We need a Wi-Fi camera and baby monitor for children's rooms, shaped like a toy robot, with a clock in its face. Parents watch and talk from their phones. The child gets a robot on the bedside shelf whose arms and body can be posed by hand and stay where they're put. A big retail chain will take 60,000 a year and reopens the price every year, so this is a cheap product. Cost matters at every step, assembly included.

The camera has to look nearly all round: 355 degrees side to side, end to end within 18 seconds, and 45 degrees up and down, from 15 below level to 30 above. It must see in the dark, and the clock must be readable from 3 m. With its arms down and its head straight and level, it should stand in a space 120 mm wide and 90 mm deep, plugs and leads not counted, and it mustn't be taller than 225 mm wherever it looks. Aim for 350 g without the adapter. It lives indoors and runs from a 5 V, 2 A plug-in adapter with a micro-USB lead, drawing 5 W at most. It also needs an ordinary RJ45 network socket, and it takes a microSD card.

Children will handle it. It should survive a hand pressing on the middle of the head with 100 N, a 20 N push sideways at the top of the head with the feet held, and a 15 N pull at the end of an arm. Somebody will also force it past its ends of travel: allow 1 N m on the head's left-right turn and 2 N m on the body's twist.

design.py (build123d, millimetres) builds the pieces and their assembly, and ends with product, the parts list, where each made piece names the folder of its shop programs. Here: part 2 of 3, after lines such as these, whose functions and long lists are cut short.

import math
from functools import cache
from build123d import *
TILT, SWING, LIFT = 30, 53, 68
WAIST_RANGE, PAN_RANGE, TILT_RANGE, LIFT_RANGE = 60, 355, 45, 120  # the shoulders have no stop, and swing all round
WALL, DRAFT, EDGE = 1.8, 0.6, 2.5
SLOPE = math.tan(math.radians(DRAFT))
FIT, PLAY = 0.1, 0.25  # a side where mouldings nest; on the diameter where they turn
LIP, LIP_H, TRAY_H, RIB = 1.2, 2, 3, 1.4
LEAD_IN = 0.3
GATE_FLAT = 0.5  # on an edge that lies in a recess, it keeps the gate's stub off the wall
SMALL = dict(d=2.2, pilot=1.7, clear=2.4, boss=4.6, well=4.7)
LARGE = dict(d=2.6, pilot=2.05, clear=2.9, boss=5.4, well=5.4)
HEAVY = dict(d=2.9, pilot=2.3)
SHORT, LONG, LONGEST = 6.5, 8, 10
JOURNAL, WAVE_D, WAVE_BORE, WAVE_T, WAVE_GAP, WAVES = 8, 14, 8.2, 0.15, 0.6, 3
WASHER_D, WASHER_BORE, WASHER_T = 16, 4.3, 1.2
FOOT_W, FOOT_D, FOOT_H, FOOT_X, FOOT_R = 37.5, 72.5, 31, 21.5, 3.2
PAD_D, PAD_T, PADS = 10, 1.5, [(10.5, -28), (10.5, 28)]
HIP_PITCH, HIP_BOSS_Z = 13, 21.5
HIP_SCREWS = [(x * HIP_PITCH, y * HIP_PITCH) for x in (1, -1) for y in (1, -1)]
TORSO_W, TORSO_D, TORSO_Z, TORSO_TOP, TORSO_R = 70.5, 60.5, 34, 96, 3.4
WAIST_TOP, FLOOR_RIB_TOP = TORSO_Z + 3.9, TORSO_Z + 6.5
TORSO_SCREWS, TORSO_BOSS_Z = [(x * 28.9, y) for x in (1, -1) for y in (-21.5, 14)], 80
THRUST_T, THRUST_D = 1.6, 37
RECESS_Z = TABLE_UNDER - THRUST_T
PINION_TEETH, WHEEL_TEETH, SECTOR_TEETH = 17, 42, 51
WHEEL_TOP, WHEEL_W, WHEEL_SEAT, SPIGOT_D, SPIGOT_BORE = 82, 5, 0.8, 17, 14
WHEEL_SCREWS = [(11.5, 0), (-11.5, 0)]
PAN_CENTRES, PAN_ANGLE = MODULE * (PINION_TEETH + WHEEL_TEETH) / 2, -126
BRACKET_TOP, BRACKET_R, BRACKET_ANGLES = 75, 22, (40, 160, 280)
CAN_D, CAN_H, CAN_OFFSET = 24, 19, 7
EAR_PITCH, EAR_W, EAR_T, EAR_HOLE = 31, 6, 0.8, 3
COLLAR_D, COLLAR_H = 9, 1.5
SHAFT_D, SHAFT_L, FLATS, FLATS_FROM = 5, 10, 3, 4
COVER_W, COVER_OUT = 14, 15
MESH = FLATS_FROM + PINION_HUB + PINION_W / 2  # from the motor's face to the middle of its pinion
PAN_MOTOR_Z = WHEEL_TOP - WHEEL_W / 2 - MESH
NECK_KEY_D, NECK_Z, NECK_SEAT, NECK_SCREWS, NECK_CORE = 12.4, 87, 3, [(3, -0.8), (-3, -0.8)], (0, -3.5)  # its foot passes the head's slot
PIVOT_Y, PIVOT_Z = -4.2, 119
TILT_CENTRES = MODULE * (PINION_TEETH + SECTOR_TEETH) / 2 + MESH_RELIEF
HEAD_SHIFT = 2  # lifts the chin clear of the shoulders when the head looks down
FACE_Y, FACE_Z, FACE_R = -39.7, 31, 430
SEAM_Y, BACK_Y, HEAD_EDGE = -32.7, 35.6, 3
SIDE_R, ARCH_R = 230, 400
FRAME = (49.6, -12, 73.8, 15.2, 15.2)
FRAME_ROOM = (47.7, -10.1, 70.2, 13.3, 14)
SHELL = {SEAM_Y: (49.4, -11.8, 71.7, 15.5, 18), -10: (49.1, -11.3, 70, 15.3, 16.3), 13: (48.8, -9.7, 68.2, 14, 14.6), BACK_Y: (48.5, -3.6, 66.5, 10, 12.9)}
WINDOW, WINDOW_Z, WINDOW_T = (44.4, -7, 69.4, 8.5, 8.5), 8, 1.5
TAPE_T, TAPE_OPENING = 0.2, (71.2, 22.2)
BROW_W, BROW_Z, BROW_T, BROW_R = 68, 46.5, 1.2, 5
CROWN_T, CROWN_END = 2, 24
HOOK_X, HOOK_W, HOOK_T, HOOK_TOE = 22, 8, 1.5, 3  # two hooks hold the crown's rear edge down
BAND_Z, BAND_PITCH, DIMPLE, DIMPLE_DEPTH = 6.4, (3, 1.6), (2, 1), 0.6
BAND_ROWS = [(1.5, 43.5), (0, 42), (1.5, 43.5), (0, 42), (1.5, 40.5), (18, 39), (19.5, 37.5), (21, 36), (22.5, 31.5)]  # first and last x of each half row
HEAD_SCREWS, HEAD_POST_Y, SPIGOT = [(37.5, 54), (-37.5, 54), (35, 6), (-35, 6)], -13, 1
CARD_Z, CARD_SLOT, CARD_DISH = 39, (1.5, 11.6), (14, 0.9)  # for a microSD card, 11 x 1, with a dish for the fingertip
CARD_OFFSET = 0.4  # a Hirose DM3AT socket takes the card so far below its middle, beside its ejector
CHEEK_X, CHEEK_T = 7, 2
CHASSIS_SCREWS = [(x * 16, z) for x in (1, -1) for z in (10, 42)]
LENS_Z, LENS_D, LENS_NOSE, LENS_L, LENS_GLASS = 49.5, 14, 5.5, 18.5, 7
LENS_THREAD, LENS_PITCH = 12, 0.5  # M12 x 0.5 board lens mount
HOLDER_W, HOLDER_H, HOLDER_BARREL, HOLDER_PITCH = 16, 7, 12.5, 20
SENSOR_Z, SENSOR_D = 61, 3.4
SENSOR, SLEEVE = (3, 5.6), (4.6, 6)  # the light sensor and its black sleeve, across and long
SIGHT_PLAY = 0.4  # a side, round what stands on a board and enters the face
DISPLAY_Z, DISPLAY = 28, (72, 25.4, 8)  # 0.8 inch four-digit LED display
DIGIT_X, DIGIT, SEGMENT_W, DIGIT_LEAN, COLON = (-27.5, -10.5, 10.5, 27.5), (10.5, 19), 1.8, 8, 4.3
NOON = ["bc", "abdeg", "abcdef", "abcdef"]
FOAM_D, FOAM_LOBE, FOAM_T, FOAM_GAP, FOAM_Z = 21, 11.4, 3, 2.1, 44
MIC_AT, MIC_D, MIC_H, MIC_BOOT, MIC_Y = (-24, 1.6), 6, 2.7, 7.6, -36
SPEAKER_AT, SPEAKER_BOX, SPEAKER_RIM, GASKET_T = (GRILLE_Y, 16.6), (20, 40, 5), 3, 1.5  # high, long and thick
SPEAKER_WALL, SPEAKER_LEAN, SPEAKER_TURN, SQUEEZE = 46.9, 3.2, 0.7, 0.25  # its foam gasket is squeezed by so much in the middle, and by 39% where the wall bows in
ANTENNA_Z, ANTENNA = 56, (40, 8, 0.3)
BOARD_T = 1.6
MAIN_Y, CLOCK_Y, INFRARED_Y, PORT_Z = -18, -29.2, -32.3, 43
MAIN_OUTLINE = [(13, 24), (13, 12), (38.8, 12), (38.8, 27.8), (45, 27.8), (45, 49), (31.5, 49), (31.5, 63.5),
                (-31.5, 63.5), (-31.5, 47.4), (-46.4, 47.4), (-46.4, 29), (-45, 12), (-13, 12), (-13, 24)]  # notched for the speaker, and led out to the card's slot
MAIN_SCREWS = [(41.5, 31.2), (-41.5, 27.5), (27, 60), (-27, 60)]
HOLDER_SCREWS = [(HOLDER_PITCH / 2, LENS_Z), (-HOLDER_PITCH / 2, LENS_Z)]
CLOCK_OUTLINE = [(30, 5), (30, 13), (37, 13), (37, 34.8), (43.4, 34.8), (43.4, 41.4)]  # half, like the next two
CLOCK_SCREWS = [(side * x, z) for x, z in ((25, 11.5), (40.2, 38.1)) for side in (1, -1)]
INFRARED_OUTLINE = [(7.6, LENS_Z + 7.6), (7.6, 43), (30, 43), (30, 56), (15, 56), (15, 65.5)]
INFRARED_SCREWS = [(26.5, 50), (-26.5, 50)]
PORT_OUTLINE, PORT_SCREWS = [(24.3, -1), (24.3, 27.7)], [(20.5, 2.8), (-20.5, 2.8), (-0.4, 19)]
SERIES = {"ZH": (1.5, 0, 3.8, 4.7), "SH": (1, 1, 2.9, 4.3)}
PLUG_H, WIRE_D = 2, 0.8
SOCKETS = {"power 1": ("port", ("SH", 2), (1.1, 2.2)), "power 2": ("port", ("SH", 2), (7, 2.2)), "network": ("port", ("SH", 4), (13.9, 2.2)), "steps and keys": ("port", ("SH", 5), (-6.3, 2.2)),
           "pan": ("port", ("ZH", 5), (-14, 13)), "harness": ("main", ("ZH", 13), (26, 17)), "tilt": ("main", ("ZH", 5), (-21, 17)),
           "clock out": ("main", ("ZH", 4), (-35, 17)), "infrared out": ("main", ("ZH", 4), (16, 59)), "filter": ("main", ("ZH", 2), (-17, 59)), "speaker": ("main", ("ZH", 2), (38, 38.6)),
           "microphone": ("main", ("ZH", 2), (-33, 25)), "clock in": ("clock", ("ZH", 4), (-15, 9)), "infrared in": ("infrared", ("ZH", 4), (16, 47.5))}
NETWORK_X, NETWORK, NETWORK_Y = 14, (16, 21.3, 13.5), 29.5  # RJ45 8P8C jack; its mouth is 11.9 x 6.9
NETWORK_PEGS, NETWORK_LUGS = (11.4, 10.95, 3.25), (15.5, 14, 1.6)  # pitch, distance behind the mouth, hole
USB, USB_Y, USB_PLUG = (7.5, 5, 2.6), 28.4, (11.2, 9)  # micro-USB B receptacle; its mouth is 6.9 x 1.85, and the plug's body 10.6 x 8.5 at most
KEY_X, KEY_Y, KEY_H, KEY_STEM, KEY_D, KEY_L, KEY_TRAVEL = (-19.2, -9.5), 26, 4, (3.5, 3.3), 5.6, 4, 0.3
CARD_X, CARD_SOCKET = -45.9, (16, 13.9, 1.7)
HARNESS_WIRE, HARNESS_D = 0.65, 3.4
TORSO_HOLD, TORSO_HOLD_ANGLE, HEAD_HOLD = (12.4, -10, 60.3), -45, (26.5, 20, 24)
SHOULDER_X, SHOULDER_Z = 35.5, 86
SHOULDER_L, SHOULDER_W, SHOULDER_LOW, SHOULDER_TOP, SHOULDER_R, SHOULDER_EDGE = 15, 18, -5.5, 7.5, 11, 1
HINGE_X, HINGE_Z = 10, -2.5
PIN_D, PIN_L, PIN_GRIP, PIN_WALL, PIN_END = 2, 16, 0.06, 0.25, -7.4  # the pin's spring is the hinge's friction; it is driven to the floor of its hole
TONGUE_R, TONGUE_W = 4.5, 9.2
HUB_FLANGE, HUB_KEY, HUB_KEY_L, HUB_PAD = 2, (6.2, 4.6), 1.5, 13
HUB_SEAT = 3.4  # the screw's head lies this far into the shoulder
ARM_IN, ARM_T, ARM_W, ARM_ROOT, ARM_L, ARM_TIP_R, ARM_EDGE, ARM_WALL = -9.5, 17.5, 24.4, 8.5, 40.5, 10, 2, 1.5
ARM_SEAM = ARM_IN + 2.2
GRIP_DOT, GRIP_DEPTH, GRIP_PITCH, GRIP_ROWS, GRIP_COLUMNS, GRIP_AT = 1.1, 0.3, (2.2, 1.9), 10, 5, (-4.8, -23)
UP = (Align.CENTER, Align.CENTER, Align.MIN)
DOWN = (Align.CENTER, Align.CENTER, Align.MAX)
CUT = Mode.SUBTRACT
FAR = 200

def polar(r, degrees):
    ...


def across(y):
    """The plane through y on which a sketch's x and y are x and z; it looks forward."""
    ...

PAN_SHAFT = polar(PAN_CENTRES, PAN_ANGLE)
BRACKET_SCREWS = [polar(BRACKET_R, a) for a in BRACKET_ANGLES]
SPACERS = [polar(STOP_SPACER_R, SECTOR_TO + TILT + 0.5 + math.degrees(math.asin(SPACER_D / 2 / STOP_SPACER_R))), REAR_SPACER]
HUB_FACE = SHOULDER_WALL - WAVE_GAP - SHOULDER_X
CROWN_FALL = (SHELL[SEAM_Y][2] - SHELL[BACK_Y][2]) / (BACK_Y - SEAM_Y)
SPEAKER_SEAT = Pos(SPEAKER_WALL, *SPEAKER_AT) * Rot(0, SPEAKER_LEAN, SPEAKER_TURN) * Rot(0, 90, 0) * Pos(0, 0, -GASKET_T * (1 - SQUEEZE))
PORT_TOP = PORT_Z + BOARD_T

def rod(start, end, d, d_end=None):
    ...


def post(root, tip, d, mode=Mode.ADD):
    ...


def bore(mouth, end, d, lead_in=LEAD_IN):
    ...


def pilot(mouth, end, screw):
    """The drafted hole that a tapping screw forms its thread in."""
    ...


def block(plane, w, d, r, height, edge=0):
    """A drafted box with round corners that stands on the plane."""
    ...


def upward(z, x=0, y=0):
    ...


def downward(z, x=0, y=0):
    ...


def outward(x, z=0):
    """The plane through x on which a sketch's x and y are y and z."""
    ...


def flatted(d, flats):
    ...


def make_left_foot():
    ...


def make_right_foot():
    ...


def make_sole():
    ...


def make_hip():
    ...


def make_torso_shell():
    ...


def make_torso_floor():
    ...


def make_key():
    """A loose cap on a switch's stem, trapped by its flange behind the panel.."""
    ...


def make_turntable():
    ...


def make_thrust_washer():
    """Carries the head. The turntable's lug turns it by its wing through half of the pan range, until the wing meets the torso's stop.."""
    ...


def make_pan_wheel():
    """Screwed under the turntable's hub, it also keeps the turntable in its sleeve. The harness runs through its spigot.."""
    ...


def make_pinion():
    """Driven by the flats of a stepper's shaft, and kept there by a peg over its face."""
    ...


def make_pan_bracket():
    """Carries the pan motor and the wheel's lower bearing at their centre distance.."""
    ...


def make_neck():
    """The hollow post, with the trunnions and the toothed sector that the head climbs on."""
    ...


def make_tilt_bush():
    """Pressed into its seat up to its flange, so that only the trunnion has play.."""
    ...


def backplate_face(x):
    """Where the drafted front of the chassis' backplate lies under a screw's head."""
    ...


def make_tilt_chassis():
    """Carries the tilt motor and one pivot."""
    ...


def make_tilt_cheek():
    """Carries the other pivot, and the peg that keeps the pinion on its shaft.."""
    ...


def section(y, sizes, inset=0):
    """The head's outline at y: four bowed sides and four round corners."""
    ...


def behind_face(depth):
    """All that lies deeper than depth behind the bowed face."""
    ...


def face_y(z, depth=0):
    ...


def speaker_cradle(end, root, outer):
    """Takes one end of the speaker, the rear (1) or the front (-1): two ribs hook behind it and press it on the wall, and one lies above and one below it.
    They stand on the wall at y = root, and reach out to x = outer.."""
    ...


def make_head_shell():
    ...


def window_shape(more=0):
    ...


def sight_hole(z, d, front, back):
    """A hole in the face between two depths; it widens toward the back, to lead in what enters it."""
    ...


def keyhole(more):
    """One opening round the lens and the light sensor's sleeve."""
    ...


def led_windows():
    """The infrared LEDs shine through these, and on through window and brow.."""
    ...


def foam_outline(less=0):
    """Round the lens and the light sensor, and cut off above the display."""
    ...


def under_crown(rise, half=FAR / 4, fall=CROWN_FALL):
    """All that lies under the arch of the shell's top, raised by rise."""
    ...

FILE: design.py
def make_face_frame():
    recess = WINDOW_T + TAPE_T
    plate = recess + WALL
    with BuildPart() as frame:
        loft([section(SEAM_Y, FRAME), section(SEAM_Y - 10, FRAME, 0.2)], ruled=True)
        add(behind_face(0), mode=Mode.INTERSECT)
        fillet(frame.faces().sort_by(Axis.Y)[0].edges(), HEAD_EDGE)
        with BuildPart(mode=CUT):  # hollow behind the window and behind the band
            loft([section(SEAM_Y, FRAME_ROOM), section(SEAM_Y - 10, FRAME_ROOM, 0.2)], ruled=True)
            add(behind_face(WALL + 0.2), mode=Mode.INTERSECT)
            with BuildPart(mode=CUT):
                with Locations((0, 0, WINDOW_Z - WALL)):
                    Box(FAR, FAR, FAR, align=UP)
                add(behind_face(plate), mode=CUT)
        with BuildPart(mode=CUT):  # recess for the window
            add(window_shape(FIT))
            add(behind_face(recess), mode=CUT)
        with BuildPart(mode=CUT):  # notch for the brow
            with Locations((0, SEAM_Y, FRAME[2])):
                Box(BROW_W + 2 * FIT, 20, 10)
            add(under_crown(-FIT, fall=-0.02), mode=CUT)
        extrude(across(INFRARED_Y - FOAM_GAP) * foam_outline(), 1.6)  # flat land for the foam ring
        with BuildSketch(across(SEAM_Y)):
            with Locations((0, DISPLAY_Z)):
                Rectangle(DISPLAY[0] + 2 * (SIGHT_PLAY + FIT), DISPLAY[1] + 2 * (SIGHT_PLAY + FIT))
            add([keyhole(SIGHT_PLAY + 2 * FIT), led_windows()])
        extrude(amount=10, mode=CUT)
        root, (x, z) = face_y(SPEAKER_AT[1], WALL + 0.5), MAIN_SCREWS[0]
        add(speaker_cradle(-1, root, SPEAKER_WALL - 1.6))
        add(block(Plane((x + 1.2, root, z - 2), x_dir=(1, 0, 0), z_dir=(0, 1, 0)), 2.4, 3.6, 0.3, MAIN_Y - 3 - root))  # ties the cradle to the boss above it
        for places, y, screw in ((HEAD_SCREWS, HEAD_POST_Y, LARGE), (MAIN_SCREWS, MAIN_Y, SMALL), (CLOCK_SCREWS, CLOCK_Y, SMALL), (INFRARED_SCREWS, INFRARED_Y, SMALL)):
            for x, z in places:
                post((x, face_y(z, WALL - 0.05), z), (x, y, z), screw["boss"])
                depth = plate if y > INFRARED_Y else recess - 0.2  # the short bosses are cored through, under the window's tape
                add(pilot((x, y, z), (x, face_y(z, depth), z), screw), mode=CUT)
        mic_x, mic_z = MIC_AT
        post((mic_x, face_y(mic_z, 1.5), mic_z), (mic_x, MIC_Y + 3, mic_z), MIC_BOOT + 2.2)  # microphone pocket
        bore((mic_x, MIC_Y + 3, mic_z), (mic_x, MIC_Y, mic_z), MIC_BOOT)
        bore((mic_x, MIC_Y, mic_z), (mic_x, FACE_Y, mic_z), DIMPLE[1] - 0.1, 0)
        with BuildPart(mode=CUT):  # the dotted band
            with BuildSketch(across(FACE_Y)):
                for row, (first, last) in enumerate(BAND_ROWS):
                    xs = {side * (first + k * BAND_PITCH[0]) for k in range(round((last - first) / BAND_PITCH[0]) + 1) for side in (1, -1)}
                    with Locations(*[(x, BAND_Z - row * BAND_PITCH[1]) for x in xs]):
                        SlotOverall(*DIMPLE)
            extrude(amount=-4)
            add(behind_face(DIMPLE_DEPTH), mode=CUT)
    return frame.part


def make_window():
    """One smoked pane, which the digits shine through."""
    with BuildPart() as window:
        add(window_shape())
        add(behind_face(0), mode=Mode.INTERSECT)
        add(behind_face(WINDOW_T), mode=CUT)
        split(bisect_by=downward(WINDOW[2] - GATE_FLAT))  # the gate's flat, under the brow
        add([sight_hole(z, d + 2 * SIGHT_PLAY, 0, WINDOW_T) for z, d in ((LENS_Z, LENS_D), (SENSOR_Z, SLEEVE[0]))], mode=CUT)
    return window.part


def make_window_tape():
    """Black film with adhesive on both faces: it holds and seals the window, and hides the display's edge.."""
    with BuildPart() as tape:
        add(window_shape())
        add(behind_face(WINDOW_T), mode=Mode.INTERSECT)
        add(behind_face(WINDOW_T + TAPE_T), mode=CUT)
        with BuildSketch(across(SEAM_Y)):
            with Locations((0, DISPLAY_Z)):
                RectangleRounded(*TAPE_OPENING, 1)
            add([keyhole(SIGHT_PLAY), led_windows()])
        extrude(amount=10, mode=CUT)
    return tape.part


def crown_level(x, y):
    """The height of the shell's top."""
    return SHELL[SEAM_Y][2] - (y - SEAM_Y) * CROWN_FALL - ARCH_R + math.sqrt(ARCH_R ** 2 - x * x)


def crown_hook(side):
    """A leg under the crown's rear edge, with a toe that slides under the shell's wall.."""
    x, front, tip = side * HOOK_X, CROWN_END - HOOK_T, CROWN_END + HOOK_TOE
    under = crown_level(x, CROWN_END) - WALL - FIT / 2
    toe = [(CROWN_END, 0), (tip - 1.2, -(HOOK_TOE - 1.2) * CROWN_FALL), (tip, -0.7), (tip, -HOOK_T - HOOK_TOE * CROWN_FALL)]
    with BuildPart() as hook:
        with BuildSketch(Plane((x, 0, under), x_dir=(0, 1, 0), z_dir=(ARCH_R, 0, -x))):
            Polygon((front - 0.3, WALL + 1), (front, -HOOK_T), *toe[::-1], (CROWN_END, WALL + 1), align=None)
        extrude(amount=HOOK_W / 2, both=True)
    return hook.part


def make_brow():
    """The black plate over the infrared LEDs, which runs over the top edge and back along the crown."""
    with BuildPart() as brow:
        add(under_crown(CROWN_T + FIT, BROW_W / 2))
        add(behind_face(-BROW_T), mode=Mode.INTERSECT)
        fillet(brow.faces().sort_by(Axis.Y)[0].edges().sort_by(Axis.Z)[-1], 2)
        with BuildSketch(across(CROWN_END)):
            with Locations((0, BROW_Z)):
                RectangleRounded(BROW_W, FAR, BROW_R, align=(Align.CENTER, Align.MIN))
        extrude(amount=FAR, mode=Mode.INTERSECT)
        with BuildPart(mode=CUT):
            add(under_crown(FIT))
            add(behind_face(0), mode=Mode.INTERSECT)
        fillet(brow.edges().filter_by(Axis.Z).group_by(Axis.Y)[-1], BROW_R)
        add([crown_hook(1), crown_hook(-1)])
        with BuildSketch(across(SEAM_Y)):
            for z, d in ((LENS_Z, LENS_D + 2 * SIGHT_PLAY), (SENSOR_Z, SENSOR_D)):
                with Locations((0, z)):
                    Circle(d / 2)
        extrude(amount=10, mode=CUT)
    return brow.part


def make_foam_ring():
    """Keeps the infrared light from the lens and from the light sensor."""
    with BuildPart() as ring:
        with BuildSketch():
            add(foam_outline(0.3))
            add(keyhole(0), mode=CUT)
        extrude(amount=FOAM_T)
    return ring.part


# Shoulders and arms
def arm_wedge():
    """The drafted slab that the arm's tongue is cut from."""
    return block(outward(ARM_SEAM), TONGUE_W, 3 * ARM_ROOT, 1, ARM_T)


def tongue_flank():
    """Where the tongue's inner flank leaves the knuckle, on its way to the arm's seam."""
    foot = Vector(ARM_SEAM, -ARM_ROOT)
    return Vector(polar(TONGUE_R, math.degrees(math.atan2(foot.Y, foot.X) - math.acos(TONGUE_R / foot.length)))), foot


def shoulder_window():
    """The tongue's room. Its inner edge stops the hanging arm, and its roof the raised one."""
    top, foot = tongue_flank()
    wall = HINGE_X + top.X + (foot.X - top.X) * (SHOULDER_LOW - HINGE_Z - top.Y) / (foot.Y - top.Y)
    roof, rise = HINGE_Z + TONGUE_R + 2 * FIT, LIFT_RANGE - 92  # the roof's outer edge takes the tongue
    knee = Vector(HINGE_X - (roof - HINGE_Z) * math.tan(math.radians(rise / 2)), roof)
    end = knee + polar(SHOULDER_L, rise)
    with BuildPart() as window:
        with BuildSketch(outward(wall)):
            Rectangle(TONGUE_W + 2 * FIT, 30)
        extrude(amount=SHOULDER_L, taper=-DRAFT)
        with BuildSketch(Plane.XZ):
            Polygon((wall, -10), (end.X, -10), (end.X, end.Y), (knee.X, knee.Y), (wall, roof - (knee.X - wall) * SLOPE), align=None)
        extrude(amount=TONGUE_W, both=True, mode=Mode.INTERSECT)
        add(rod((wall, 0, 0), (HUB_SEAT, 0, 0), SMALL["well"] - 0.3))
    return window.part


@cache
def shoulder_skin():
    with BuildPart() as skin:
        with BuildSketch(outward(0, (SHOULDER_TOP + SHOULDER_LOW) / 2)):
            Rectangle(SHOULDER_W, SHOULDER_TOP - SHOULDER_LOW)
        extrude(amount=SHOULDER_L, taper=DRAFT)
        fillet(skin.edges().group_by(Axis.X)[-1].sort_by(Axis.Z)[-1], SHOULDER_R)
        sides = skin.faces().sort_by(Axis.Y)
        fillet([e for e in sides[0].edges() + sides[-1].edges() if e.center().X > 0.1] + [skin.edges().group_by(Axis.X)[-1].sort_by(Axis.Z)[0]], SHOULDER_EDGE)
    return skin.part


@cache
def make_left_shoulder():
    with BuildPart() as shoulder:
        add(shoulder_skin())
        add(shoulder_window(), mode=CUT)
        extrude(outward(0) * flatted(*(size + FIT for size in HUB_KEY)), HUB_KEY_L, mode=CUT)  # keys the hub
        bore((0, 0, 0), (HUB_SEAT, 0, 0), SMALL["clear"], 0)
        add(block(outward(0, SHOULDER_TOP - 2.7), SHOULDER_W - 3.6, 2, 0.6, 6.5), mode=CUT)  # cored out from the torso's side
        for side in (1, -1):
            add(block(outward(0, -0.8).shift_origin((0, side * 6, -0.8)), 2.4, 6, 0.6, 2.8), mode=CUT)
        bore((HINGE_X, SHOULDER_W / 2, HINGE_Z), (HINGE_X, PIN_END, HINGE_Z), PIN_D, LEAD_IN + FIT)  # the pin is driven in from behind
    return shoulder.part


def make_right_shoulder():
    with BuildPart() as shoulder:
        add(mirror(make_left_shoulder(), Plane.XZ, mode=Mode.PRIVATE))
    return shoulder.part


def make_shoulder_hub():
    """Goes through the torso's wall from inside."""
    with BuildPart() as hub:
        with BuildSketch(outward(HUB_FACE)):
            Circle(WAVE_D / 2)
        extrude(amount=-HUB_FLANGE)
        add(rod((HUB_FACE, 0, 0), (0, 0, 0), JOURNAL))
        extrude(outward(0) * flatted(*HUB_KEY), HUB_KEY_L)
        chamfer(hub.faces().sort_by(Axis.X)[-1].edges(), LEAD_IN)
        add(pilot((HUB_KEY_L, 0, 0), (HUB_FACE - HUB_FLANGE, 0, 0), SMALL), mode=CUT)
    return hub.part


ARM_MIDDLE = -ARM_ROOT - ARM_L / 2


@cache
def arm_body(inset=0):
    """The arm's outside, or the room that lies inset within it."""
    with BuildPart() as body:
        with BuildSketch(outward(ARM_SEAM, ARM_MIDDLE)):
            Rectangle(ARM_W - 2 * inset, ARM_L - 2 * inset)
        extrude(amount=ARM_IN + ARM_T - ARM_SEAM - inset, taper=DRAFT)
        fillet(body.edges().group_by(Axis.X)[-1].sort_by(Axis.Z)[0], ARM_TIP_R - inset)
        sides = body.faces().sort_by(Axis.Y)
        fillet([e for e in sides[0].edges() + sides[-1].edges() if e.center().X > ARM_SEAM + 0.1] + [body.edges().group_by(Axis.X)[-1].sort_by(Axis.Z)[-1]], ARM_EDGE - inset)
    return body.part


def arm_eye():
    """The pin's hole, with a lead-in at each end."""
    face = TONGUE_W / 2 + ARM_SEAM * SLOPE
    mouths = [rod((0, side * (face + FIT), 0), (0, side * (face - LEAD_IN), 0), PIN_D + 2 * (LEAD_IN + FIT), PIN_D) for side in (1, -1)]
    return rod((0, -ARM_W, 0), (0, ARM_W, 0), PIN_D) + mouths


def make_arm_shell():
    top, foot = tongue_flank()
    with BuildPart() as arm:
        add(arm_body())
        with BuildPart() as tongue:
            with BuildSketch(Plane.XZ):
                Circle(TONGUE_R)
                Polygon((top.X, top.Y), (foot.X, foot.Y), (foot.X, foot.Y - 1), (TONGUE_R, foot.Y - 1), (TONGUE_R, 0), align=None)
            extrude(amount=TONGUE_W, both=True)
            add(arm_wedge(), mode=Mode.INTERSECT)
            flanks = tongue.faces().sort_by(Axis.Y)
            chamfer([edge for edge in flanks[0].edges() + flanks[-1].edges() if edge.center().Z > foot.Y + 1], LEAD_IN)  # leads it into the fork
            add(block(outward(ARM_SEAM, -5.8), TONGUE_W - 4, 4.8, 0.8, 10), mode=CUT)  # cored out
        add(arm_body(ARM_WALL), mode=CUT)
        add(arm_eye(), mode=CUT)
        dots = [(GRIP_AT[0] + (k + row % 2 / 2) * GRIP_PITCH[0], GRIP_AT[1] - row * GRIP_PITCH[1]) for row in range(GRIP_ROWS) for k in range(GRIP_COLUMNS - row % 2)]
        for side in (1, -1):
            with BuildSketch(across(side * (ARM_W / 2 - 0.1 - GRIP_DEPTH))):
                with Locations(*dots):
                    Circle(GRIP_DOT / 2)
            extrude(amount=-side, mode=CUT)
    return arm.part


def make_arm_cover():
    rim, inside = ARM_WALL + FIT / 2, ARM_IN + ARM_WALL
    with BuildPart() as cover:
        add(block(outward(ARM_SEAM, ARM_MIDDLE).reverse(), ARM_W, ARM_L, ARM_EDGE, ARM_SEAM - ARM_IN, ARM_EDGE - 0.2))
        add(block(outward(ARM_SEAM, ARM_MIDDLE), ARM_W - 2 * rim, ARM_L - 2 * rim, 0.8, LIP_H, LEAD_IN))
        add(block(outward(ARM_SEAM + LIP_H, ARM_MIDDLE).reverse(), ARM_W - 2 * (rim + LIP), ARM_L - 2 * (rim + LIP), 0.6, ARM_SEAM + LIP_H - inside), mode=CUT)
    return cover.part


# Boards
def both_halves(half):
    return half + [(-x, y) for x, y in half[::-1]]


def bare_board(outline, holes, flip=-1):
    with BuildPart() as board:
        with BuildSketch() as sketch:
            Polygon(*[(x, flip * y) for x, y in outline[::flip]], align=None)
            fillet(sketch.vertices(), 1)
            with Locations(*[(x, flip * y) for x, y in holes]):
                Circle(SMALL["clear"] / 2, mode=CUT)
        extrude(amount=BOARD_T, dir=(0, 0, 1))
    return board.part


def make_main_board():
    return bare_board(MAIN_OUTLINE, MAIN_SCREWS + HOLDER_SCREWS)


def make_clock_board():
    return bare_board(both_halves(CLOCK_OUTLINE), CLOCK_SCREWS)


def make_infrared_board():
    return bare_board(both_halves(INFRARED_OUTLINE), INFRARED_SCREWS)


def make_port_board():
    with BuildPart() as board:
        add(bare_board(both_halves(PORT_OUTLINE), PORT_SCREWS, 1))
        for pitch, back, d in (NETWORK_PEGS, NETWORK_LUGS):
            with Locations((NETWORK_X, NETWORK_Y - back, BOARD_T)), GridLocations(pitch, 0, 2, 1):
                Hole(d / 2)
    return board.part


# Bought parts
def make_screw(screw, length):
    d = screw["d"]
    with BuildPart() as part:
        with BuildSketch(Plane.XZ):
            Polygon((0, -length), (0.1 * d, -length), (d / 2, 0.8 * d - length), (d / 2, 0), (0.95 * d, 0), (0.95 * d, 0.48 * d), (0.63 * d, 0.83 * d), (0, 0.83 * d), align=None)
        revolve(axis=Axis.Z)
        with Locations((0, 0, 0.83 * d)), PolarLocations(0, 2, angular_range=180):
            Box(d, 0.2 * d, 0.45 * d, align=DOWN, mode=CUT)
    return part.part


def make_washer(d, hole, t):
    with BuildPart() as washer:
        Cylinder(d / 2, t, align=UP)
        Cylinder(hole / 2, t, align=UP, mode=CUT)
    return washer.part


def make_wave_washer():
    """At its working height."""
    rise, turns = (WAVE_GAP - WAVE_T) / 2, range(0, 360, 10)
    rims = [Edge.make_spline([(*polar(d / 2, a), rise + polar(rise, WAVES * a)[0]) for a in turns], periodic=True) for d in (WAVE_BORE, WAVE_D)]
    with BuildPart() as washer:
        extrude(Face.make_surface_from_curves(*rims), WAVE_T, dir=(0, 0, 1))
    return washer.part


def make_pad():
    with BuildPart() as pad:
        Cone(0.42 * PAD_D, PAD_D / 2, PAD_T, align=DOWN)
    return pad.part


def make_hinge_pin():
    with BuildPart() as pin:
        Cylinder((PIN_D + PIN_GRIP) / 2, PIN_L, align=UP)
        chamfer(pin.edges().filter_by(GeomType.CIRCLE), 0.15)
        Cylinder(PIN_D / 2 - PIN_WALL, PIN_L, align=UP, mode=CUT)
    return pin.part


def make_motor():
    with BuildPart() as motor:
        with Locations((0, -CAN_OFFSET, 0)):
            Cylinder(CAN_D / 2, CAN_H, align=DOWN)
        fillet(motor.edges().group_by(Axis.Z)[0], 0.8)
        with BuildSketch():
            with Locations((0, -CAN_OFFSET)):
                SlotOverall(EAR_PITCH + EAR_W, EAR_W)
                with GridLocations(EAR_PITCH, 0, 2, 1):
                    Circle(EAR_HOLE / 2, mode=CUT)
        extrude(amount=-EAR_T)
        Cylinder(COLLAR_D / 2, COLLAR_H, align=UP)
        Cylinder(SHAFT_D / 2 + 0.05, 12, mode=CUT)
    return motor.part


def make_motor_cover():
    with BuildPart() as cover:
        with Locations((0, -CAN_OFFSET - COVER_OUT / 2, -1.5)):
            Box(COVER_W, COVER_OUT, CAN_H - 2.5, align=DOWN)
        fillet(cover.edges().filter_by(Axis.Z), 1)
        with Locations((0, -CAN_OFFSET, 0)):
            Cylinder(CAN_D / 2, CAN_H, align=DOWN, mode=CUT)
    return cover.part


def make_motor_shaft():
    with BuildPart() as shaft:
        add(rod((0, 0, -5.5), (0, 0, FLATS_FROM), SHAFT_D))
        extrude(upward(FLATS_FROM) * flatted(SHAFT_D, FLATS), SHAFT_L - FLATS_FROM)
    return shaft.part


def make_lens_holder():
    """With the infrared-cut filter and the coil that moves it."""
    with BuildPart() as holder:
        Box(HOLDER_W, HOLDER_W, HOLDER_H, align=UP)
        with BuildSketch():
            SlotOverall(HOLDER_PITCH + SMALL["boss"], SMALL["boss"])
        extrude(amount=HOLDER_H)
        with Locations((-HOLDER_W / 2 - 3, 5.5, 1)):
            Box(8, 5, HOLDER_H - 1, align=UP)
        Cylinder(LENS_D / 2 + 0.3, HOLDER_BARREL, align=UP)
        Cylinder(LENS_THREAD / 2, HOLDER_BARREL, align=UP, mode=CUT)
        Box(HOLDER_W - 2.4, HOLDER_W - 2.4, 2.5, align=UP, mode=CUT)
        for x, _ in HOLDER_SCREWS:
            bore((x, 0, 0), (x, 0, HOLDER_H - 1), SMALL["pilot"], 0)
    return holder.part


def make_lens():
    with BuildPart() as lens:
        Cylinder(LENS_D / 2, LENS_NOSE, align=DOWN)
        chamfer(lens.edges().group_by(Axis.Z)[-1], 0.4)
        Cylinder(LENS_THREAD / 2, LENS_L, align=DOWN)
        Cone(LENS_GLASS / 2, LENS_D / 2 - 1.6, 1.2, align=DOWN, mode=CUT)
        Cylinder(LENS_GLASS / 2, LENS_L, align=DOWN, mode=CUT)
        add(make_lens_glass(), mode=CUT)
    return lens.part


def make_lens_glass():
    with BuildPart() as glass:
        with BuildSketch(Plane.XZ):
            with BuildLine():
                r = LENS_GLASS / 2
                Polyline((0, -0.5), (0, 1 - LENS_L), (r + 0.8, 1 - LENS_L), (r + 0.8, -2), (r, -2), (r, -1.2))
                TangentArc((0, -0.5), (r, -1.2), tangent=(1, 0))
            make_face()
        revolve(axis=Axis.Z)
    return glass.part


def segments(codes):
    """The named segments, a to g, of the four digits, and the colon."""
    (w, h), lean = DIGIT, math.tan(math.radians(DIGIT_LEAN))
    places = dict(zip("abcdefg", [(0, h / 2), (w / 2, h / 4), (w / 2, -h / 4), (0, -h / 2), (-w / 2, -h / 4), (-w / 2, h / 4), (0, 0)]))
    chosen = [(x, *places[letter]) for x, code in zip(DIGIT_X, codes) for letter in code]
    with BuildSketch() as sketch:
        with Locations(*[(x + v * lean, v) for x, u, v in chosen if not u]):
            SlotOverall(w - 1.6, SEGMENT_W)
        with Locations(*[(x + u + v * lean, v) for x, u, v in chosen if u]):
            SlotOverall(h / 2 - 1.4, SEGMENT_W, rotation=90 - DIGIT_LEAN)
        with Locations((COLON * lean, COLON), (-COLON * lean, -COLON)):
            Circle(1.1)
    return sketch.sketch


@cache
def make_display_light():
    """The display's diffusing sheet."""
    with BuildPart() as light:
        with Locations((0, 0, DISPLAY[2] - 1)):
            Box(DISPLAY[0] - 1.6, DISPLAY[1] - 1.6, 1, align=DOWN)
        extrude(upward(DISPLAY[2] - 1) * segments(NOON), 1)
    return light.part


def make_display():
    with BuildPart() as display:
        Box(*DISPLAY, align=UP)
        with Locations((0, 0, DISPLAY[2] - 1)):
            Box(DISPLAY[0] - 1.6, DISPLAY[1] - 1.6, DISPLAY[2] - 2.5, align=DOWN, mode=CUT)
        extrude(upward(DISPLAY[2]) * segments(["abcdefg"] * 4), -0.1, mode=CUT)
        add(make_display_light(), mode=CUT)
    return display.part


def speaker_opening():
    with BuildSketch() as opening:
        RectangleRounded(*(size - 2 * SPEAKER_RIM for size in SPEAKER_BOX[:2]), 1.5)
    return opening.sketch


def make_speaker():
    """The closed box behind the diaphragm, with the magnet in it."""
    with BuildPart() as speaker:
        with BuildSketch():
            RectangleRounded(*SPEAKER_BOX[:2], 1.5)
        extrude(amount=-SPEAKER_BOX[2])
        extrude(speaker_opening(), 0.8 - SPEAKER_BOX[2], mode=CUT)
        add(rod((0, 0, 0.8 - SPEAKER_BOX[2]), (0, 0, -1.4), 12))
    return speaker.part


def make_speaker_cone():
    with BuildPart() as cone:
        extrude(upward(-0.6) * speaker_opening(), 0.2)
    return cone.part


def make_speaker_gasket():
    with BuildPart() as gasket:
        with BuildSketch():
            RectangleRounded(*SPEAKER_BOX[:2], 1.5)
            add(speaker_opening(), mode=CUT)
        extrude(amount=GASKET_T)
    return gasket.part


def make_light_sensor():
    with BuildPart() as sensor:
        Cylinder(SENSOR[0] / 2, SENSOR[1], align=UP)
        fillet(sensor.edges().group_by(Axis.Z)[-1], 1.3)
    return sensor.part


def make_microphone():
    with BuildPart() as capsule:
        Cylinder(MIC_D / 2, MIC_H, align=DOWN)
        Cylinder(0.4, 0.5, align=DOWN, mode=CUT)
        with Locations((0, 0, -MIC_H)), GridLocations(2.2, 0, 2, 1):
            Cylinder(0.65, 0.3, align=DOWN)
    return capsule.part


def make_microphone_boot():
    with BuildPart() as boot:
        with Locations((0, 0, 0.8)):
            Cylinder(MIC_BOOT / 2 + 0.15, MIC_H + 0.8, align=DOWN)
        Cylinder(MIC_D / 2, MIC_H, align=DOWN, mode=CUT)
        Cylinder(1, 2, mode=CUT)
    return boot.part


def make_antenna():
    with BuildPart() as antenna:
        with BuildSketch():
            RectangleRounded(*ANTENNA[:2], 1)
        extrude(amount=ANTENNA[2])
    return antenna.part


def make_socket(series, ways):
    pitch, wider, depth, height = SERIES[series]
    width = (ways + 1) * pitch + wider
    with BuildPart() as socket:
        Box(width, depth, height, align=UP)
        with Locations((0, 0, height)):
            Box(width - 1, depth - 1.2, 3, align=DOWN, mode=CUT)
            with Locations((0, depth / 2, 0)):
                Box(1.2, 2, 3, align=DOWN, mode=CUT)  # keyway
    return socket.part


def make_plug(series, ways):
    pitch, wider, depth, height = SERIES[series]
    width = (ways + 1) * pitch
    with BuildPart() as plug:
        with Locations((0, 0, height)):
            Box(width, depth - 0.4, PLUG_H, align=UP)
            Box(width + wider - 0.98, depth - 1.18, 3, align=DOWN)
            with Locations((0, depth / 2 - 0.6, 0)):
                Box(1, 1, 3, align=DOWN)  # key
    return plug.part


def make_network_jack():
    with BuildPart() as jack:
        Box(*NETWORK, align=(Align.CENTER, Align.MAX, Align.MIN))
        with BuildSketch(Plane.XZ):
            for w, low in ((11.9, 4.6), (6.3, 3), (4.1, 1.6)):
                with Locations((0, 11.5)):
                    Rectangle(w, 11.5 - low, align=(Align.CENTER, Align.MAX))
        extrude(amount=14, mode=CUT)
        with Locations((0, -NETWORK_PEGS[1], 0)), GridLocations(NETWORK_PEGS[0], 0, 2, 1):
            Cylinder(NETWORK_PEGS[2] / 2 - 0.05, 3, align=DOWN)
    return jack.part


def make_usb_socket():
    with BuildPart() as socket:
        Box(*USB, align=(Align.CENTER, Align.MAX, Align.MIN))
        with BuildSketch(Plane.XZ):
            with Locations((0, USB[2] / 2)):
                mouth = Rectangle(6.9, 1.85)
            chamfer(mouth.vertices().group_by(Axis.Y)[0], 0.7)
            with Locations((0, USB[2] / 2 + 0.3)):
                Rectangle(5, 0.6, mode=CUT)
        extrude(amount=3.5, mode=CUT)
    return socket.part


def make_key_switch():
    with BuildPart() as switch:
        Box(7.4, 6.5, 7, align=(Align.CENTER, Align.MAX, Align.MIN))
        bore((0, 0, KEY_H), (0, -1, KEY_H), KEY_STEM[0] + FIT, 0)
        bore((0, -1, KEY_H), (0, -2 - KEY_TRAVEL, KEY_H), KEY_STEM[0] + 1 + FIT, 0)
    return switch.part


def make_key_stem():
    with BuildPart() as stem:
        add(rod((0, -1, KEY_H), (0, KEY_STEM[1], KEY_H), KEY_STEM[0]))
        add(rod((0, -1, KEY_H), (0, -2, KEY_H), KEY_STEM[0] + 1))
    return stem.part


def make_card_socket():
    with BuildPart() as socket:
        Box(*CARD_SOCKET, align=(Align.MIN, Align.CENTER, Align.MIN))
        with Locations((0, CARD_OFFSET, 0.4)):
            Box(14.2, 11.2, 1.1, align=(Align.MIN, Align.CENTER, Align.MIN), mode=CUT)
    return socket.part


# Places
CHASSIS = Pos(0, PIVOT_Y, PIVOT_Z) * Rot(-TILT, 0, 0)
HEAD = CHASSIS * Pos(0, HEAD_SHIFT, 0)
BACKWARD, FORWARD, LEFTWARD, RIGHTWARD, UNDER = Rot(-90, 0, 0), Rot(90, 0, 0), Rot(0, 90, 0), Rot(0, -90, 0), Rot(180, 0, 0)
FEET = [Pos(FOOT_X, 0, 0), Pos(-FOOT_X, 0, 0) * Rot(0, 0, 180)]
SHOULDERS = [Pos(0, 0, SHOULDER_Z) * Rot(-SWING, 0, 0) * Rot(0, 0, turn) * Pos(SHOULDER_X, 0, 0) for turn in (0, 180)]
HINGES = [shoulder * Pos(HINGE_X, 0, HINGE_Z) for shoulder in SHOULDERS]
ARMS = [hinge * Rot(0, -LIFT, 0) for hinge in HINGES]
MOTORS = [Pos(*PAN_SHAFT, PAN_MOTOR_Z) * Rot(0, 0, 180), CHASSIS * Plane((-MESH, 0, TILT_CENTRES), x_dir=(0, 0, 1), z_dir=(1, 0, 0)).location]
SHAFTS = [MOTORS[0] * Rot(0, 0, PAN_ANGLE), MOTORS[1] * Rot(0, 0, 180)]
BOARDS = {"port": Pos(0, 0, PORT_Z), **{name: HEAD * Pos(0, y, 0) * BACKWARD for name, y in (("main", MAIN_Y), ("clock", CLOCK_Y), ("infrared", INFRARED_Y))}}
PLUGS = {name: BOARDS[board] * Pos(x, y if board == "port" else -y, BOARD_T) for name, (board, _, (x, y)) in SOCKETS.items()}
LENS = HEAD * Pos(0, face_y(LENS_Z, -BROW_T), LENS_Z) * FORWARD
HOLDER = HEAD * Pos(0, MAIN_Y, LENS_Z) * FORWARD
CLOCK = HEAD * Pos(0, CLOCK_Y, DISPLAY_Z) * FORWARD
MICROPHONE = HEAD * Pos(MIC_AT[0], MIC_Y + 0.8, MIC_AT[1]) * FORWARD
LIGHT_SENSOR = HEAD * Pos(0, INFRARED_Y, SENSOR_Z) * FORWARD
SPEAKER = HEAD * SPEAKER_SEAT


def point(place, *local):
    return [round(v, 3) for v in (place * Pos(*local)).position]


def way(place, *local):
    return [round(v, 4) for v in (place * Pos(*local)).position - place.position]


def sockets_of(series, ways):
    return [name for name, (_, kind, _) in SOCKETS.items() if kind == (series, ways)]


def connector_piece(part, series, ways):
    return f"{part} {ways}-way" if series == "ZH" else f"Small {part.lower()} {ways}-way"


if __name__ == "__main__":
    small, slim, short, long, longest = make_screw(SMALL, SHORT), make_screw(SMALL, LONG), make_screw(LARGE, SHORT), make_screw(LARGE, LONG), make_screw(LARGE, LONGEST)

    sole, pad, wave, key, switch, stem = make_sole(), make_pad(), make_wave_washer(), make_key(), make_key_switch(), make_key_stem()
    motor, cover, shaft, pinion, bush = make_motor(), make_motor_cover(), make_motor_shaft(), make_pinion(), make_tilt_bush()
    hub, pin, arm, arm_cover = make_shoulder_hub(), make_hinge_pin(), make_arm_shell(), make_arm_cover()
    socket, plug = ({kind: make(*kind) for _, kind, _ in SOCKETS.values()} for make in (make_socket, make_plug))
    assembly = Compound(children=[
        Pos(FOOT_X, 0, 0) * make_left_foot(),  # Left foot-1
        Pos(-FOOT_X, 0, 0) * make_right_foot(),  # Right foot-1
        *[foot * sole for foot in FEET],  # Sole
        *[foot * Pos(x, y, PAD_T) * pad for foot in FEET for x, y in PADS],  # Pad
        Location() * make_hip(),  # Hip-1
        *[Pos(x, y, HIP_BOSS_Z - WALL) * UNDER * long for x, y in HIP_SCREWS],  # Foot screw
        Pos(0, 0, WAIST_TOP) * wave,  # Waist spring-1
        Pos(0, 0, WAIST_TOP + WAVE_GAP) * make_washer(WASHER_D, WASHER_BORE, WASHER_T),  # Waist washer-1
        Pos(0, 0, WAIST_TOP + WAVE_GAP + WASHER_T) * make_screw(HEAVY, LONG),  # Waist screw-1
        Location() * make_torso_shell(),  # Torso shell-1
        Location() * make_torso_floor(),  # Torso floor-1
        *[Pos(x, y, TORSO_BOSS_Z - WALL) * UNDER * small for x, y in TORSO_SCREWS],  # Torso screw
        BOARDS["port"] * make_port_board(),  # Port board-1
        *[Pos(x, y, PORT_TOP) * small for x, y in PORT_SCREWS],  # Port screw
        Pos(NETWORK_X, NETWORK_Y, PORT_TOP) * make_network_jack(),  # Network jack-1
        Pos(0, USB_Y, PORT_TOP) * make_usb_socket(),  # Power socket-1
        *[Pos(x, KEY_Y, PORT_TOP) * switch for x in KEY_X],  # Key switch
        *[Pos(x, KEY_Y, PORT_TOP) * stem for x in KEY_X],  # Key stem
        *[Pos(x, KEY_Y + 0.8, PORT_TOP + KEY_H) * BACKWARD * key for x in KEY_X],  # Key
        Pos(0, 0, RECESS_Z) * make_thrust_washer(),  # Thrust washer-1
        Location() * make_turntable(),  # Turntable-1
        Location() * make_pan_wheel(),  # Pan wheel-1
        *[Pos(x, y, WHEEL_TOP - WHEEL_SEAT - WALL) * UNDER * small for x, y in WHEEL_SCREWS],  # Wheel screw
        Location() * make_pan_bracket(),  # Pan bracket-1
        *[Pos(x, y, BRACKET_TOP - WALL) * UNDER * small for x, y in BRACKET_SCREWS],  # Bracket screw
        *[place * motor for place in MOTORS],  # Stepper
        *[place * cover for place in MOTORS],  # Stepper cover
        *[place * shaft for place in SHAFTS],  # Stepper shaft
        *[place * pinion for place in SHAFTS],  # Pinion
        *[place * Pos(side * EAR_PITCH / 2, -CAN_OFFSET, -EAR_T) * UNDER * short for place in MOTORS for side in (1, -1)],  # Motor screw
        Location() * make_neck(),  # Neck-1
        *[Pos(x, y, NECK_Z - NECK_SEAT) * UNDER * longest for x, y in NECK_SCREWS],  # Neck screw
        CHASSIS * make_tilt_chassis(),  # Tilt chassis-1
        CHASSIS * make_tilt_cheek(),  # Tilt cheek-1
        *[CHASSIS * turn * Pos(0, 0, CHEEK_X) * bush for turn in (RIGHTWARD, LEFTWARD)],  # Tilt bush
        *[CHASSIS * Pos(CHEEK_X + CHEEK_T, y, z) * LEFTWARD * long for y, z in SPACERS],  # Cheek screw
        *[CHASSIS * Pos(x, backplate_face(x), z) * FORWARD * long for x, z in CHASSIS_SCREWS],  # Chassis screw
        HEAD * make_head_shell(),  # Head shell-1
        HEAD * make_face_frame(),  # Face frame-1
        HEAD * make_window_tape(),  # Window tape-1
        HEAD * make_window(),  # Window-1
        HEAD * make_brow(),  # Brow-1
        *[HEAD * Pos(x, HEAD_POST_Y + WALL, z) * BACKWARD * long for x, z in HEAD_SCREWS],  # Head screw
        BOARDS["clock"] * make_clock_board(),  # Clock board-1
        CLOCK * make_display(),  # Display-1
        CLOCK * make_display_light(),  # Display LED segments-1
        *[HEAD * Pos(x, CLOCK_Y + BOARD_T, z) * BACKWARD * small for x, z in CLOCK_SCREWS],  # Clock screw
        BOARDS["infrared"] * make_infrared_board(),  # Infrared board-1
        *[HEAD * Pos(x, INFRARED_Y + BOARD_T, z) * BACKWARD * small for x, z in INFRARED_SCREWS],  # Infrared screw
        HEAD * Pos(0, INFRARED_Y, 0) * FORWARD * make_foam_ring(),  # Foam ring-1
        LIGHT_SENSOR * make_light_sensor(),  # Light sensor-1
        LIGHT_SENSOR * make_washer(SLEEVE[0], SENSOR[0], SLEEVE[1]),  # Light sensor sleeve-1
        BOARDS["main"] * make_main_board(),  # Main board-1
        *[HEAD * Pos(x, MAIN_Y + BOARD_T, z) * BACKWARD * small for x, z in MAIN_SCREWS],  # Main screw
        HOLDER * make_lens_holder(),  # Lens holder-1
        *[HEAD * Pos(x, MAIN_Y + BOARD_T, z) * BACKWARD * small for x, z in HOLDER_SCREWS],  # Holder screw
        LENS * make_lens(),  # Lens-1
        LENS * make_lens_glass(),  # Lens glass-1
        BOARDS["main"] * Pos(CARD_X, -CARD_Z, BOARD_T) * make_card_socket(),  # Card socket-1
        MICROPHONE * make_microphone(),  # Microphone-1
        MICROPHONE * make_microphone_boot(),  # Microphone boot-1
        SPEAKER * make_speaker(),  # Speaker-1
        SPEAKER * make_speaker_cone(),  # Speaker cone-1
        SPEAKER * make_speaker_gasket(),  # Speaker gasket-1
        HEAD * Pos(0, BACK_Y - WALL, ANTENNA_Z) * FORWARD * make_antenna(),  # Antenna-1
        *[PLUGS[name] * socket["ZH", 13] for name in sockets_of("ZH", 13)],  # Socket 13-way
        *[PLUGS[name] * plug["ZH", 13] for name in sockets_of("ZH", 13)],  # Plug 13-way
        *[PLUGS[name] * socket["ZH", 5] for name in sockets_of("ZH", 5)],  # Socket 5-way
        *[PLUGS[name] * plug["ZH", 5] for name in sockets_of("ZH", 5)],  # Plug 5-way
        *[PLUGS[name] * socket["ZH", 4] for name in sockets_of("ZH", 4)],  # Socket 4-way
        *[PLUGS[name] * plug["ZH", 4] for name in sockets_of("ZH", 4)],  # Plug 4-way
        *[PLUGS[name] * socket["ZH", 2] for name in sockets_of("ZH", 2)],  # Socket 2-way
        *[PLUGS[name] * plug["ZH", 2] for name in sockets_of("ZH", 2)],  # Plug 2-way
        *[PLUGS[name] * socket["SH", 5] for name in sockets_of("SH", 5)],  # Small socket 5-way
        *[PLUGS[name] * plug["SH", 5] for name in sockets_of("SH", 5)],  # Small plug 5-way
        *[PLUGS[name] * socket["SH", 4] for name in sockets_of("SH", 4)],  # Small socket 4-way
        *[PLUGS[name] * plug["SH", 4] for name in sockets_of("SH", 4)],  # Small plug 4-way
        *[PLUGS[name] * socket["SH", 2] for name in sockets_of("SH", 2)],  # Small socket 2-way
        *[PLUGS[name] * plug["SH", 2] for name in sockets_of("SH", 2)],  # Small plug 2-way
        SHOULDERS[0] * make_left_shoulder(),  # Left shoulder-1
        SHOULDERS[1] * make_right_shoulder(),  # Right shoulder-1
        *[place * hub for place in SHOULDERS],  # Shoulder hub
        *[place * Pos(HUB_FACE, 0, 0) * LEFTWARD * wave for place in SHOULDERS],  # Shoulder spring
        *[place * Pos(HUB_SEAT, 0, 0) * LEFTWARD * slim for place in SHOULDERS],  # Shoulder screw
        *[place * turn * Pos(0, 0, PIN_END) * pin for place, turn in zip(HINGES, (BACKWARD, FORWARD))],  # Hinge pin
        *[place * arm for place in ARMS],  # Arm shell
        *[place * arm_cover for place in ARMS],  # Arm cover
    ])

    def copies(name, count):
        return [f"{name}-{k + 1}" for k in range(count)]

    def moulded(name, material="ABS", finish="white plastic"):
        return {name: {"folder": name.lower().replace(" ", "_"), "material": material, "finish": finish}}

    def bought(name, what, material, finish, grams, **more):
        return {name: {"bought": what, "material": material, "finish": finish, "grams": grams, **more}}

    def screws(screw, length, *names):
        return {name: {"bought": f"TAPPING {screw['d']}x{length}"} for name in names}

    def connector(part, name):
        kind = SOCKETS[name][1]
        return f"{connector_piece(part, *kind)}-{sockets_of(*kind).index(name) + 1}"

    def connectors(part, board):
        return [connector(part, name) for name in SOCKETS if SOCKETS[name][0] == board]

    def put(names, side=None, travel=30):
        return {"put": [names] if isinstance(names, str) else names, **({"from": side, "travel": travel} if side else {})}

    def on_head(x, y, z, *heading):
        return ["head", point(HEAD, x, y, z), way(HEAD, *heading)]

    def in_torso(x, y, z, *heading):
        return ["torso", [x, y, z], list(heading)]

    def on_neck(x, y, z, *heading):
        return ["neck", [x, y, z], list(heading)]

    def at_plug(name, leaving):
        board, (series, _), _ = SOCKETS[name]
        return ["torso" if board == "port" else "head", point(PLUGS[name], 0, 0, SERIES[series][3] + PLUG_H), way(PLUGS[name], 0, 0, 1 if leaving else -1)]

    def at_motor(k, body):
        return [body, point(MOTORS[k], 0, -CAN_OFFSET - COVER_OUT, 6 - CAN_H), way(MOTORS[k], 0, 1, 0)]

    def cable(d, finish, *through):
        return {"d": d, "finish": finish, "through": list(through)}

    def lead(colours, *through, series="ZH", d=WIRE_D):
        """Wires side by side, from a plug's pitch to the pitch at the far end."""
        wires, side = [[] for _ in colours], Vector(1, 0, 0)
        for n, (body, at, heading) in enumerate(through):
            ahead = Vector(heading).normalized()
            side = (side - ahead * side.dot(ahead)).normalized()
            for k, wire in enumerate(wires):
                shift = (k - (len(wires) - 1) / 2) * (d if n else SERIES[series][0])
                wire.append([body, [round(v, 2) for v in Vector(at) + side * shift], heading])
        return [cable(d, f"{colour} plastic", *wire) for colour, wire in zip(colours, wires)]

    def tail(colours, name, rise, *through):
        """Those of the harness' wires that leave the end of its sleeve for one of its small plugs."""
        return lead(colours, at_plug(name, True), *through, in_torso(*FORK[:2], FORK[2] + rise, 1, -1, 0), series="SH", d=HARNESS_WIRE)

    FORK = (TORSO_HOLD[0] - 3.5, TORSO_HOLD[1] + 3.5, TORSO_HOLD[2])
    COILS, FOUR, PAIR = ("blue", "white", "yellow", "orange", "red"), ("red", "black", "yellow", "white"), ("red", "black")
    ABOVE, BELOW, LEFT, RIGHT = [0, 0, 1], [0, 0, -1], [1, 0, 0], [-1, 0, 0]
    FRONT, BACK = way(HEAD, 0, -1, 0), way(HEAD, 0, 1, 0)
    KEYS = [("clock key", 1), ("reset key", 2)]
    SIDES = [("left", 1, "Left shoulder-1"), ("right", 2, "Right shoulder-1")]
    STEPPER, LOUDSPEAKER = "small geared stepper 24BYJ48 5 V 0.2 A, 1:64, can 24 mm, shaft 5 mm", "loudspeaker in a closed box 40 x 20 x 5, 8 ohm, 2 W, with foam gasket"
    OBJECTIVE, DIGITS, ELECTRET = "board lens M12 x 0.5, 3.6 mm", "LED display 0.8 inch, 4 digits, white, 5 V 0.2 W", "electret microphone capsule 6 x 2.7 in a rubber boot"
    WAVE, TACTILE = "wave spring washer 8 x 14 x 0.15, for 8 mm shaft, 25 N", "tactile switch 6 x 6, right-angle, 1.6 N, with its return spring"
    DAYLIGHT = "ambient light sensor TEPT4400, 3 mm, in a black sleeve"
    PAN_RATIO, TILT_RATIO = WHEEL_TEETH / PINION_TEETH, SECTOR_TEETH / PINION_TEETH
    stepper = lambda k: [f"Stepper-{k}", f"Stepper cover-{k}", f"Stepper shaft-{k}"]

    product = {
        "name": "Robot-shaped pan-tilt network camera with clock",
        "yearly": 60000,
        "pieces": {
            **moulded("Left foot"), **moulded("Right foot"), **moulded("Sole"), **moulded("Hip"),
            **moulded("Torso shell"), **moulded("Torso floor"), **moulded("Key"),
            **moulded("Turntable", "PC-ABS"), **moulded("Neck", "PC-ABS"),
            **moulded("Thrust washer", "acetal (POM)"), **moulded("Pan wheel", "PA6", "#e6dfc8 plastic"), **moulded("Pinion", "acetal (POM)"), **moulded("Tilt bush", "acetal (POM)"),
            **moulded("Pan bracket", finish="black plastic"), **moulded("Tilt chassis", "PA6-GF30", "black plastic"), **moulded("Tilt cheek", "PA6-GF30", "black plastic"),
            **moulded("Head shell"), **moulded("Face frame"),
            **moulded("Window", "PC", "black tinted clear"), **moulded("Brow", "PC", "black plastic"),
            "Window tape": {"folder": "window_tape", "material": "PET", "finish": "black plastic"},
            **moulded("Left shoulder"), **moulded("Right shoulder"), **moulded("Shoulder hub", "acetal (POM)"), **moulded("Arm shell"), **moulded("Arm cover"),
            "Foam ring": {"folder": "foam_ring", "material": "foam", "finish": "black foam"},
            **{f"{name.title()} board": {"folder": f"{name}_board", "material": "FR4", "finish": "green"} for name in BOARDS},
            **screws(SMALL, SHORT, "Torso screw", "Port screw", "Wheel screw", "Bracket screw", "Clock screw", "Infrared screw", "Main screw", "Holder screw"),
            **screws(SMALL, LONG, "Shoulder screw"), **screws(LARGE, SHORT, "Motor screw"), **screws(HEAVY, LONG, "Waist screw"),
            **screws(LARGE, LONG, "Foot screw", "Cheek screw", "Chassis screw", "Head screw"), **screws(LARGE, LONGEST, "Neck screw"),
            "Pad": {"bought": f"FOOT {PAD_D}x{PAD_T}"},
            **bought("Waist spring", WAVE, "spring steel", "bright steel", 0.119, flexible=True), **bought("Shoulder spring", WAVE, "spring steel", "bright steel", 0.119, flexible=True),
            **bought("Hinge pin", "coiled spring pin ISO 8751 2 x 16, light duty", "spring steel", "oiled spring steel", 0.19),
            **bought("Waist washer", "large or penny washer M4, 16 x 1.2, zinc steel", "mild steel", "zinc steel", 1.76),
            **bought("Stepper", STEPPER, "zinc steel", "zinc steel", 26), **bought("Stepper cover", STEPPER, "abs", "blue plastic", 1), **bought("Stepper shaft", STEPPER, "steel", "steel", 2),
            **bought("Lens", OBJECTIVE, "abs", "black plastic", 2, threads=[{"male": True, "d": LENS_THREAD, "pitch": LENS_PITCH, "from": [0, 0, -LENS_NOSE], "to": [0, 0, -LENS_L]}]),
            **bought("Lens glass", OBJECTIVE, "glass", "#14202c plastic", 1.5),
            **bought("Lens holder", "M12 lens holder with infrared-cut filter switch 3.3 V 0.3 W", "abs", "black plastic", 3,
                     threads=[{"male": False, "d": LENS_THREAD, "pitch": LENS_PITCH, "from": [0, 0, HOLDER_BARREL], "to": [0, 0, 2.5]}]),
            **bought("Display", DIGITS, "abs", "black plastic", 6), **bought("Display LED segments", DIGITS, "epoxy", "white plastic", 2.5),
            **bought("Speaker", LOUDSPEAKER, "abs", "black plastic", 5.5), **bought("Speaker cone", LOUDSPEAKER, "polyester film", "black", 0.2, flexible=True),
            **bought("Speaker gasket", LOUDSPEAKER, "foam", "black foam", 0.1),
            **bought("Light sensor", DAYLIGHT, "epoxy", "#16302a plastic", 0.1), **bought("Light sensor sleeve", DAYLIGHT, "pa6", "black plastic", 0.06),
            **bought("Microphone", ELECTRET, "aluminium", "aluminium", 0.2), **bought("Microphone boot", ELECTRET, "rubber", "black rubber", 0.1),
            **bought("Antenna", "self-adhesive flexible antenna 2.4 GHz 3 dBi with coaxial lead", "polyimide", "black plastic", 0.5),
            **bought("Network jack", "RJ45 jack with magnetics HR911105A", "steel", "steel", 5), **bought("Power socket", "micro-USB B socket 5 V 2 A", "steel", "steel", 0.3),
            **bought("Key switch", TACTILE, "pa6", "black plastic", 0.35), **bought("Key stem", TACTILE, "pa6", "black plastic", 0.05),
            **bought("Card socket", "microSD push-push socket", "steel", "steel", 0.5),
            **{name: entry for series, ways in socket for part in ("Socket", "Plug")
               for name, entry in bought(connector_piece(part, series, ways), f"JST {series} {part.lower()} {ways}-way 1 A", "pa6", "#efe9d6 plastic", round(0.02 * SERIES[series][0] * ways, 2)).items()},
        },
        "bodies": {
            "feet": ["Left foot-1", "Right foot-1", *copies("Sole", 2), *copies("Pad", 4), "Hip-1", *copies("Foot screw", 4), "Waist spring-1", "Waist washer-1", "Waist screw-1"],
            "torso": ["Torso shell-1", "Torso floor-1", *copies("Torso screw", 4), "Port board-1", *copies("Port screw", 3), "Network jack-1", "Power socket-1", *copies("Key switch", 2),
                      *connectors("Socket", "port"), *connectors("Plug", "port"), "Pan bracket-1", *copies("Bracket screw", 3), *stepper(1)[:2], "Motor screw-1", "Motor screw-2"],
            **{name: [f"Key stem-{k}", f"Key-{k}"] for name, k in KEYS},
            "thrust washer": ["Thrust washer-1"],  # friction may also drag it round ahead of the lug
            "pan rotor": ["Stepper shaft-1", "Pinion-1"],
            "neck": ["Turntable-1", "Pan wheel-1", *copies("Wheel screw", 2), "Neck-1", *copies("Neck screw", 2)],
            "head": ["Head shell-1", "Face frame-1", "Window tape-1", "Window-1", "Brow-1", *copies("Head screw", 4), "Tilt chassis-1", "Tilt cheek-1", *copies("Tilt bush", 2), *copies("Cheek screw", 2), *copies("Chassis screw", 4),
                     *stepper(2)[:2], "Motor screw-3", "Motor screw-4", "Clock board-1", "Display-1", "Display LED segments-1", *copies("Clock screw", 4), "Infrared board-1", *copies("Infrared screw", 2), "Foam ring-1", "Light sensor-1", "Light sensor sleeve-1",
                     "Main board-1", *copies("Main screw", 4), "Lens holder-1", *copies("Holder screw", 2), "Lens-1", "Lens glass-1", "Card socket-1", "Microphone-1", "Microphone boot-1",
                     "Speaker-1", "Speaker cone-1", "Speaker gasket-1", "Antenna-1", *[c for kind in ("Socket", "Plug") for board in ("main", "clock", "infrared") for c in connectors(kind, board)]],
            "tilt rotor": ["Stepper shaft-2", "Pinion-2"],
            **{f"{side} shoulder": [block_, f"Shoulder hub-{k}", f"Shoulder spring-{k}", f"Shoulder screw-{k}", f"Hinge pin-{k}"] for side, k, block_ in SIDES},
            **{f"{side} arm": [f"Arm shell-{k}", f"Arm cover-{k}"] for side, k, _ in SIDES},
        },
        "joins": [
            *[[f"Pad-{k + 1}", f"Sole-{k // 2 + 1}", "glue"] for k in range(4)],
            ["Window tape-1", "Face frame-1", "glue"], ["Window-1", "Window tape-1", "glue"], ["Brow-1", "Window-1", "glue"],
            ["Foam ring-1", "Infrared board-1", "glue"], ["Antenna-1", "Head shell-1", "glue"],
            ["Microphone boot-1", "Face frame-1", "press"], ["Display LED segments-1", "Display-1", "glue"],
            ["Lens-1", "Lens holder-1", "glue"],  # a drop locks the thread once it is in focus
            ["Display-1", "Clock board-1", "solder"], ["Card socket-1", "Main board-1", "solder"], ["Light sensor-1", "Infrared board-1", "solder"],
            ["Tilt bush-1", "Tilt chassis-1", "press"], ["Tilt bush-2", "Tilt cheek-1", "press"],
            *[[c, "Port board-1", "solder"] for c in ("Network jack-1", "Power socket-1", *copies("Key switch", 2))],
            *[[connector("Socket", name), f"{SOCKETS[name][0].title()} board-1", "solder"] for name in SOCKETS],
            *[[connector("Plug", name), connector("Socket", name), "press"] for name in SOCKETS],  # held by their detents, and pulled by hand
            *[join for _, k, block_ in SIDES for join in ([f"Pinion-{k}", f"Stepper shaft-{k}", "press"], [f"Hinge pin-{k}", block_, "press"], [f"Arm cover-{k}", f"Arm shell-{k}", "glue"])],
        ],
        "joints": [
            {"name": "waist", "type": "hinge", "on": "feet", "moves": "torso", "at": [0, 0, TORSO_Z + 1.5], "axis": ABOVE, "range": [-WAIST_RANGE / 2, WAIST_RANGE / 2], "holds_by": ["Waist spring-1", "Torso floor-1"]},
            {"name": "pan", "type": "hinge", "on": "torso", "moves": "neck", "at": [0, 0, (RECESS_Z + WHEEL_TOP) / 2], "axis": ABOVE, "range": [-PAN_RANGE / 2, PAN_RANGE / 2]},
            {"name": "thrust washer", "type": "hinge", "on": "torso", "moves": "thrust washer", "at": [0, 0, RECESS_Z + THRUST_T / 2], "axis": ABOVE, "range": [-PAN_RANGE / 4, PAN_RANGE / 4]},
            {"name": "pan rotor", "type": "hinge", "on": "torso", "moves": "pan rotor", "at": point(MOTORS[0], 0, 0, 0), "axis": ABOVE},
            {"name": "tilt", "type": "hinge", "on": "neck", "moves": "head", "at": point(CHASSIS, 0, 0, 0), "axis": RIGHT, "range": [-TILT_RANGE, 0]},
            {"name": "tilt rotor", "type": "hinge", "on": "head", "moves": "tilt rotor", "at": point(MOTORS[1], 0, 0, 0), "axis": RIGHT},
            *[joint for side, k, block_ in SIDES for joint in (
                {"name": f"{side} swing", "type": "hinge", "on": "torso", "moves": f"{side} shoulder", "at": point(SHOULDERS[k - 1], -1, 0, 0), "axis": RIGHT,
                 "holds_by": [f"Shoulder spring-{k}", "Torso shell-1"]},
                {"name": f"{side} lift", "type": "hinge", "on": f"{side} shoulder", "moves": f"{side} arm", "at": point(HINGES[k - 1], 0, 0, 0), "axis": way(HINGES[k - 1], 0, -1, 0),
                 "range": [-LIFT, LIFT_RANGE - LIFT], "holds_by": [f"Hinge pin-{k}", f"Arm shell-{k}"]})],
            *[{"name": name, "type": "slide", "on": "torso", "moves": name, "at": [KEY_X[k - 1], KEY_Y, PORT_TOP + KEY_H], "axis": [0, -1, 0], "range": [0, KEY_TRAVEL]} for name, k in KEYS],
        ],
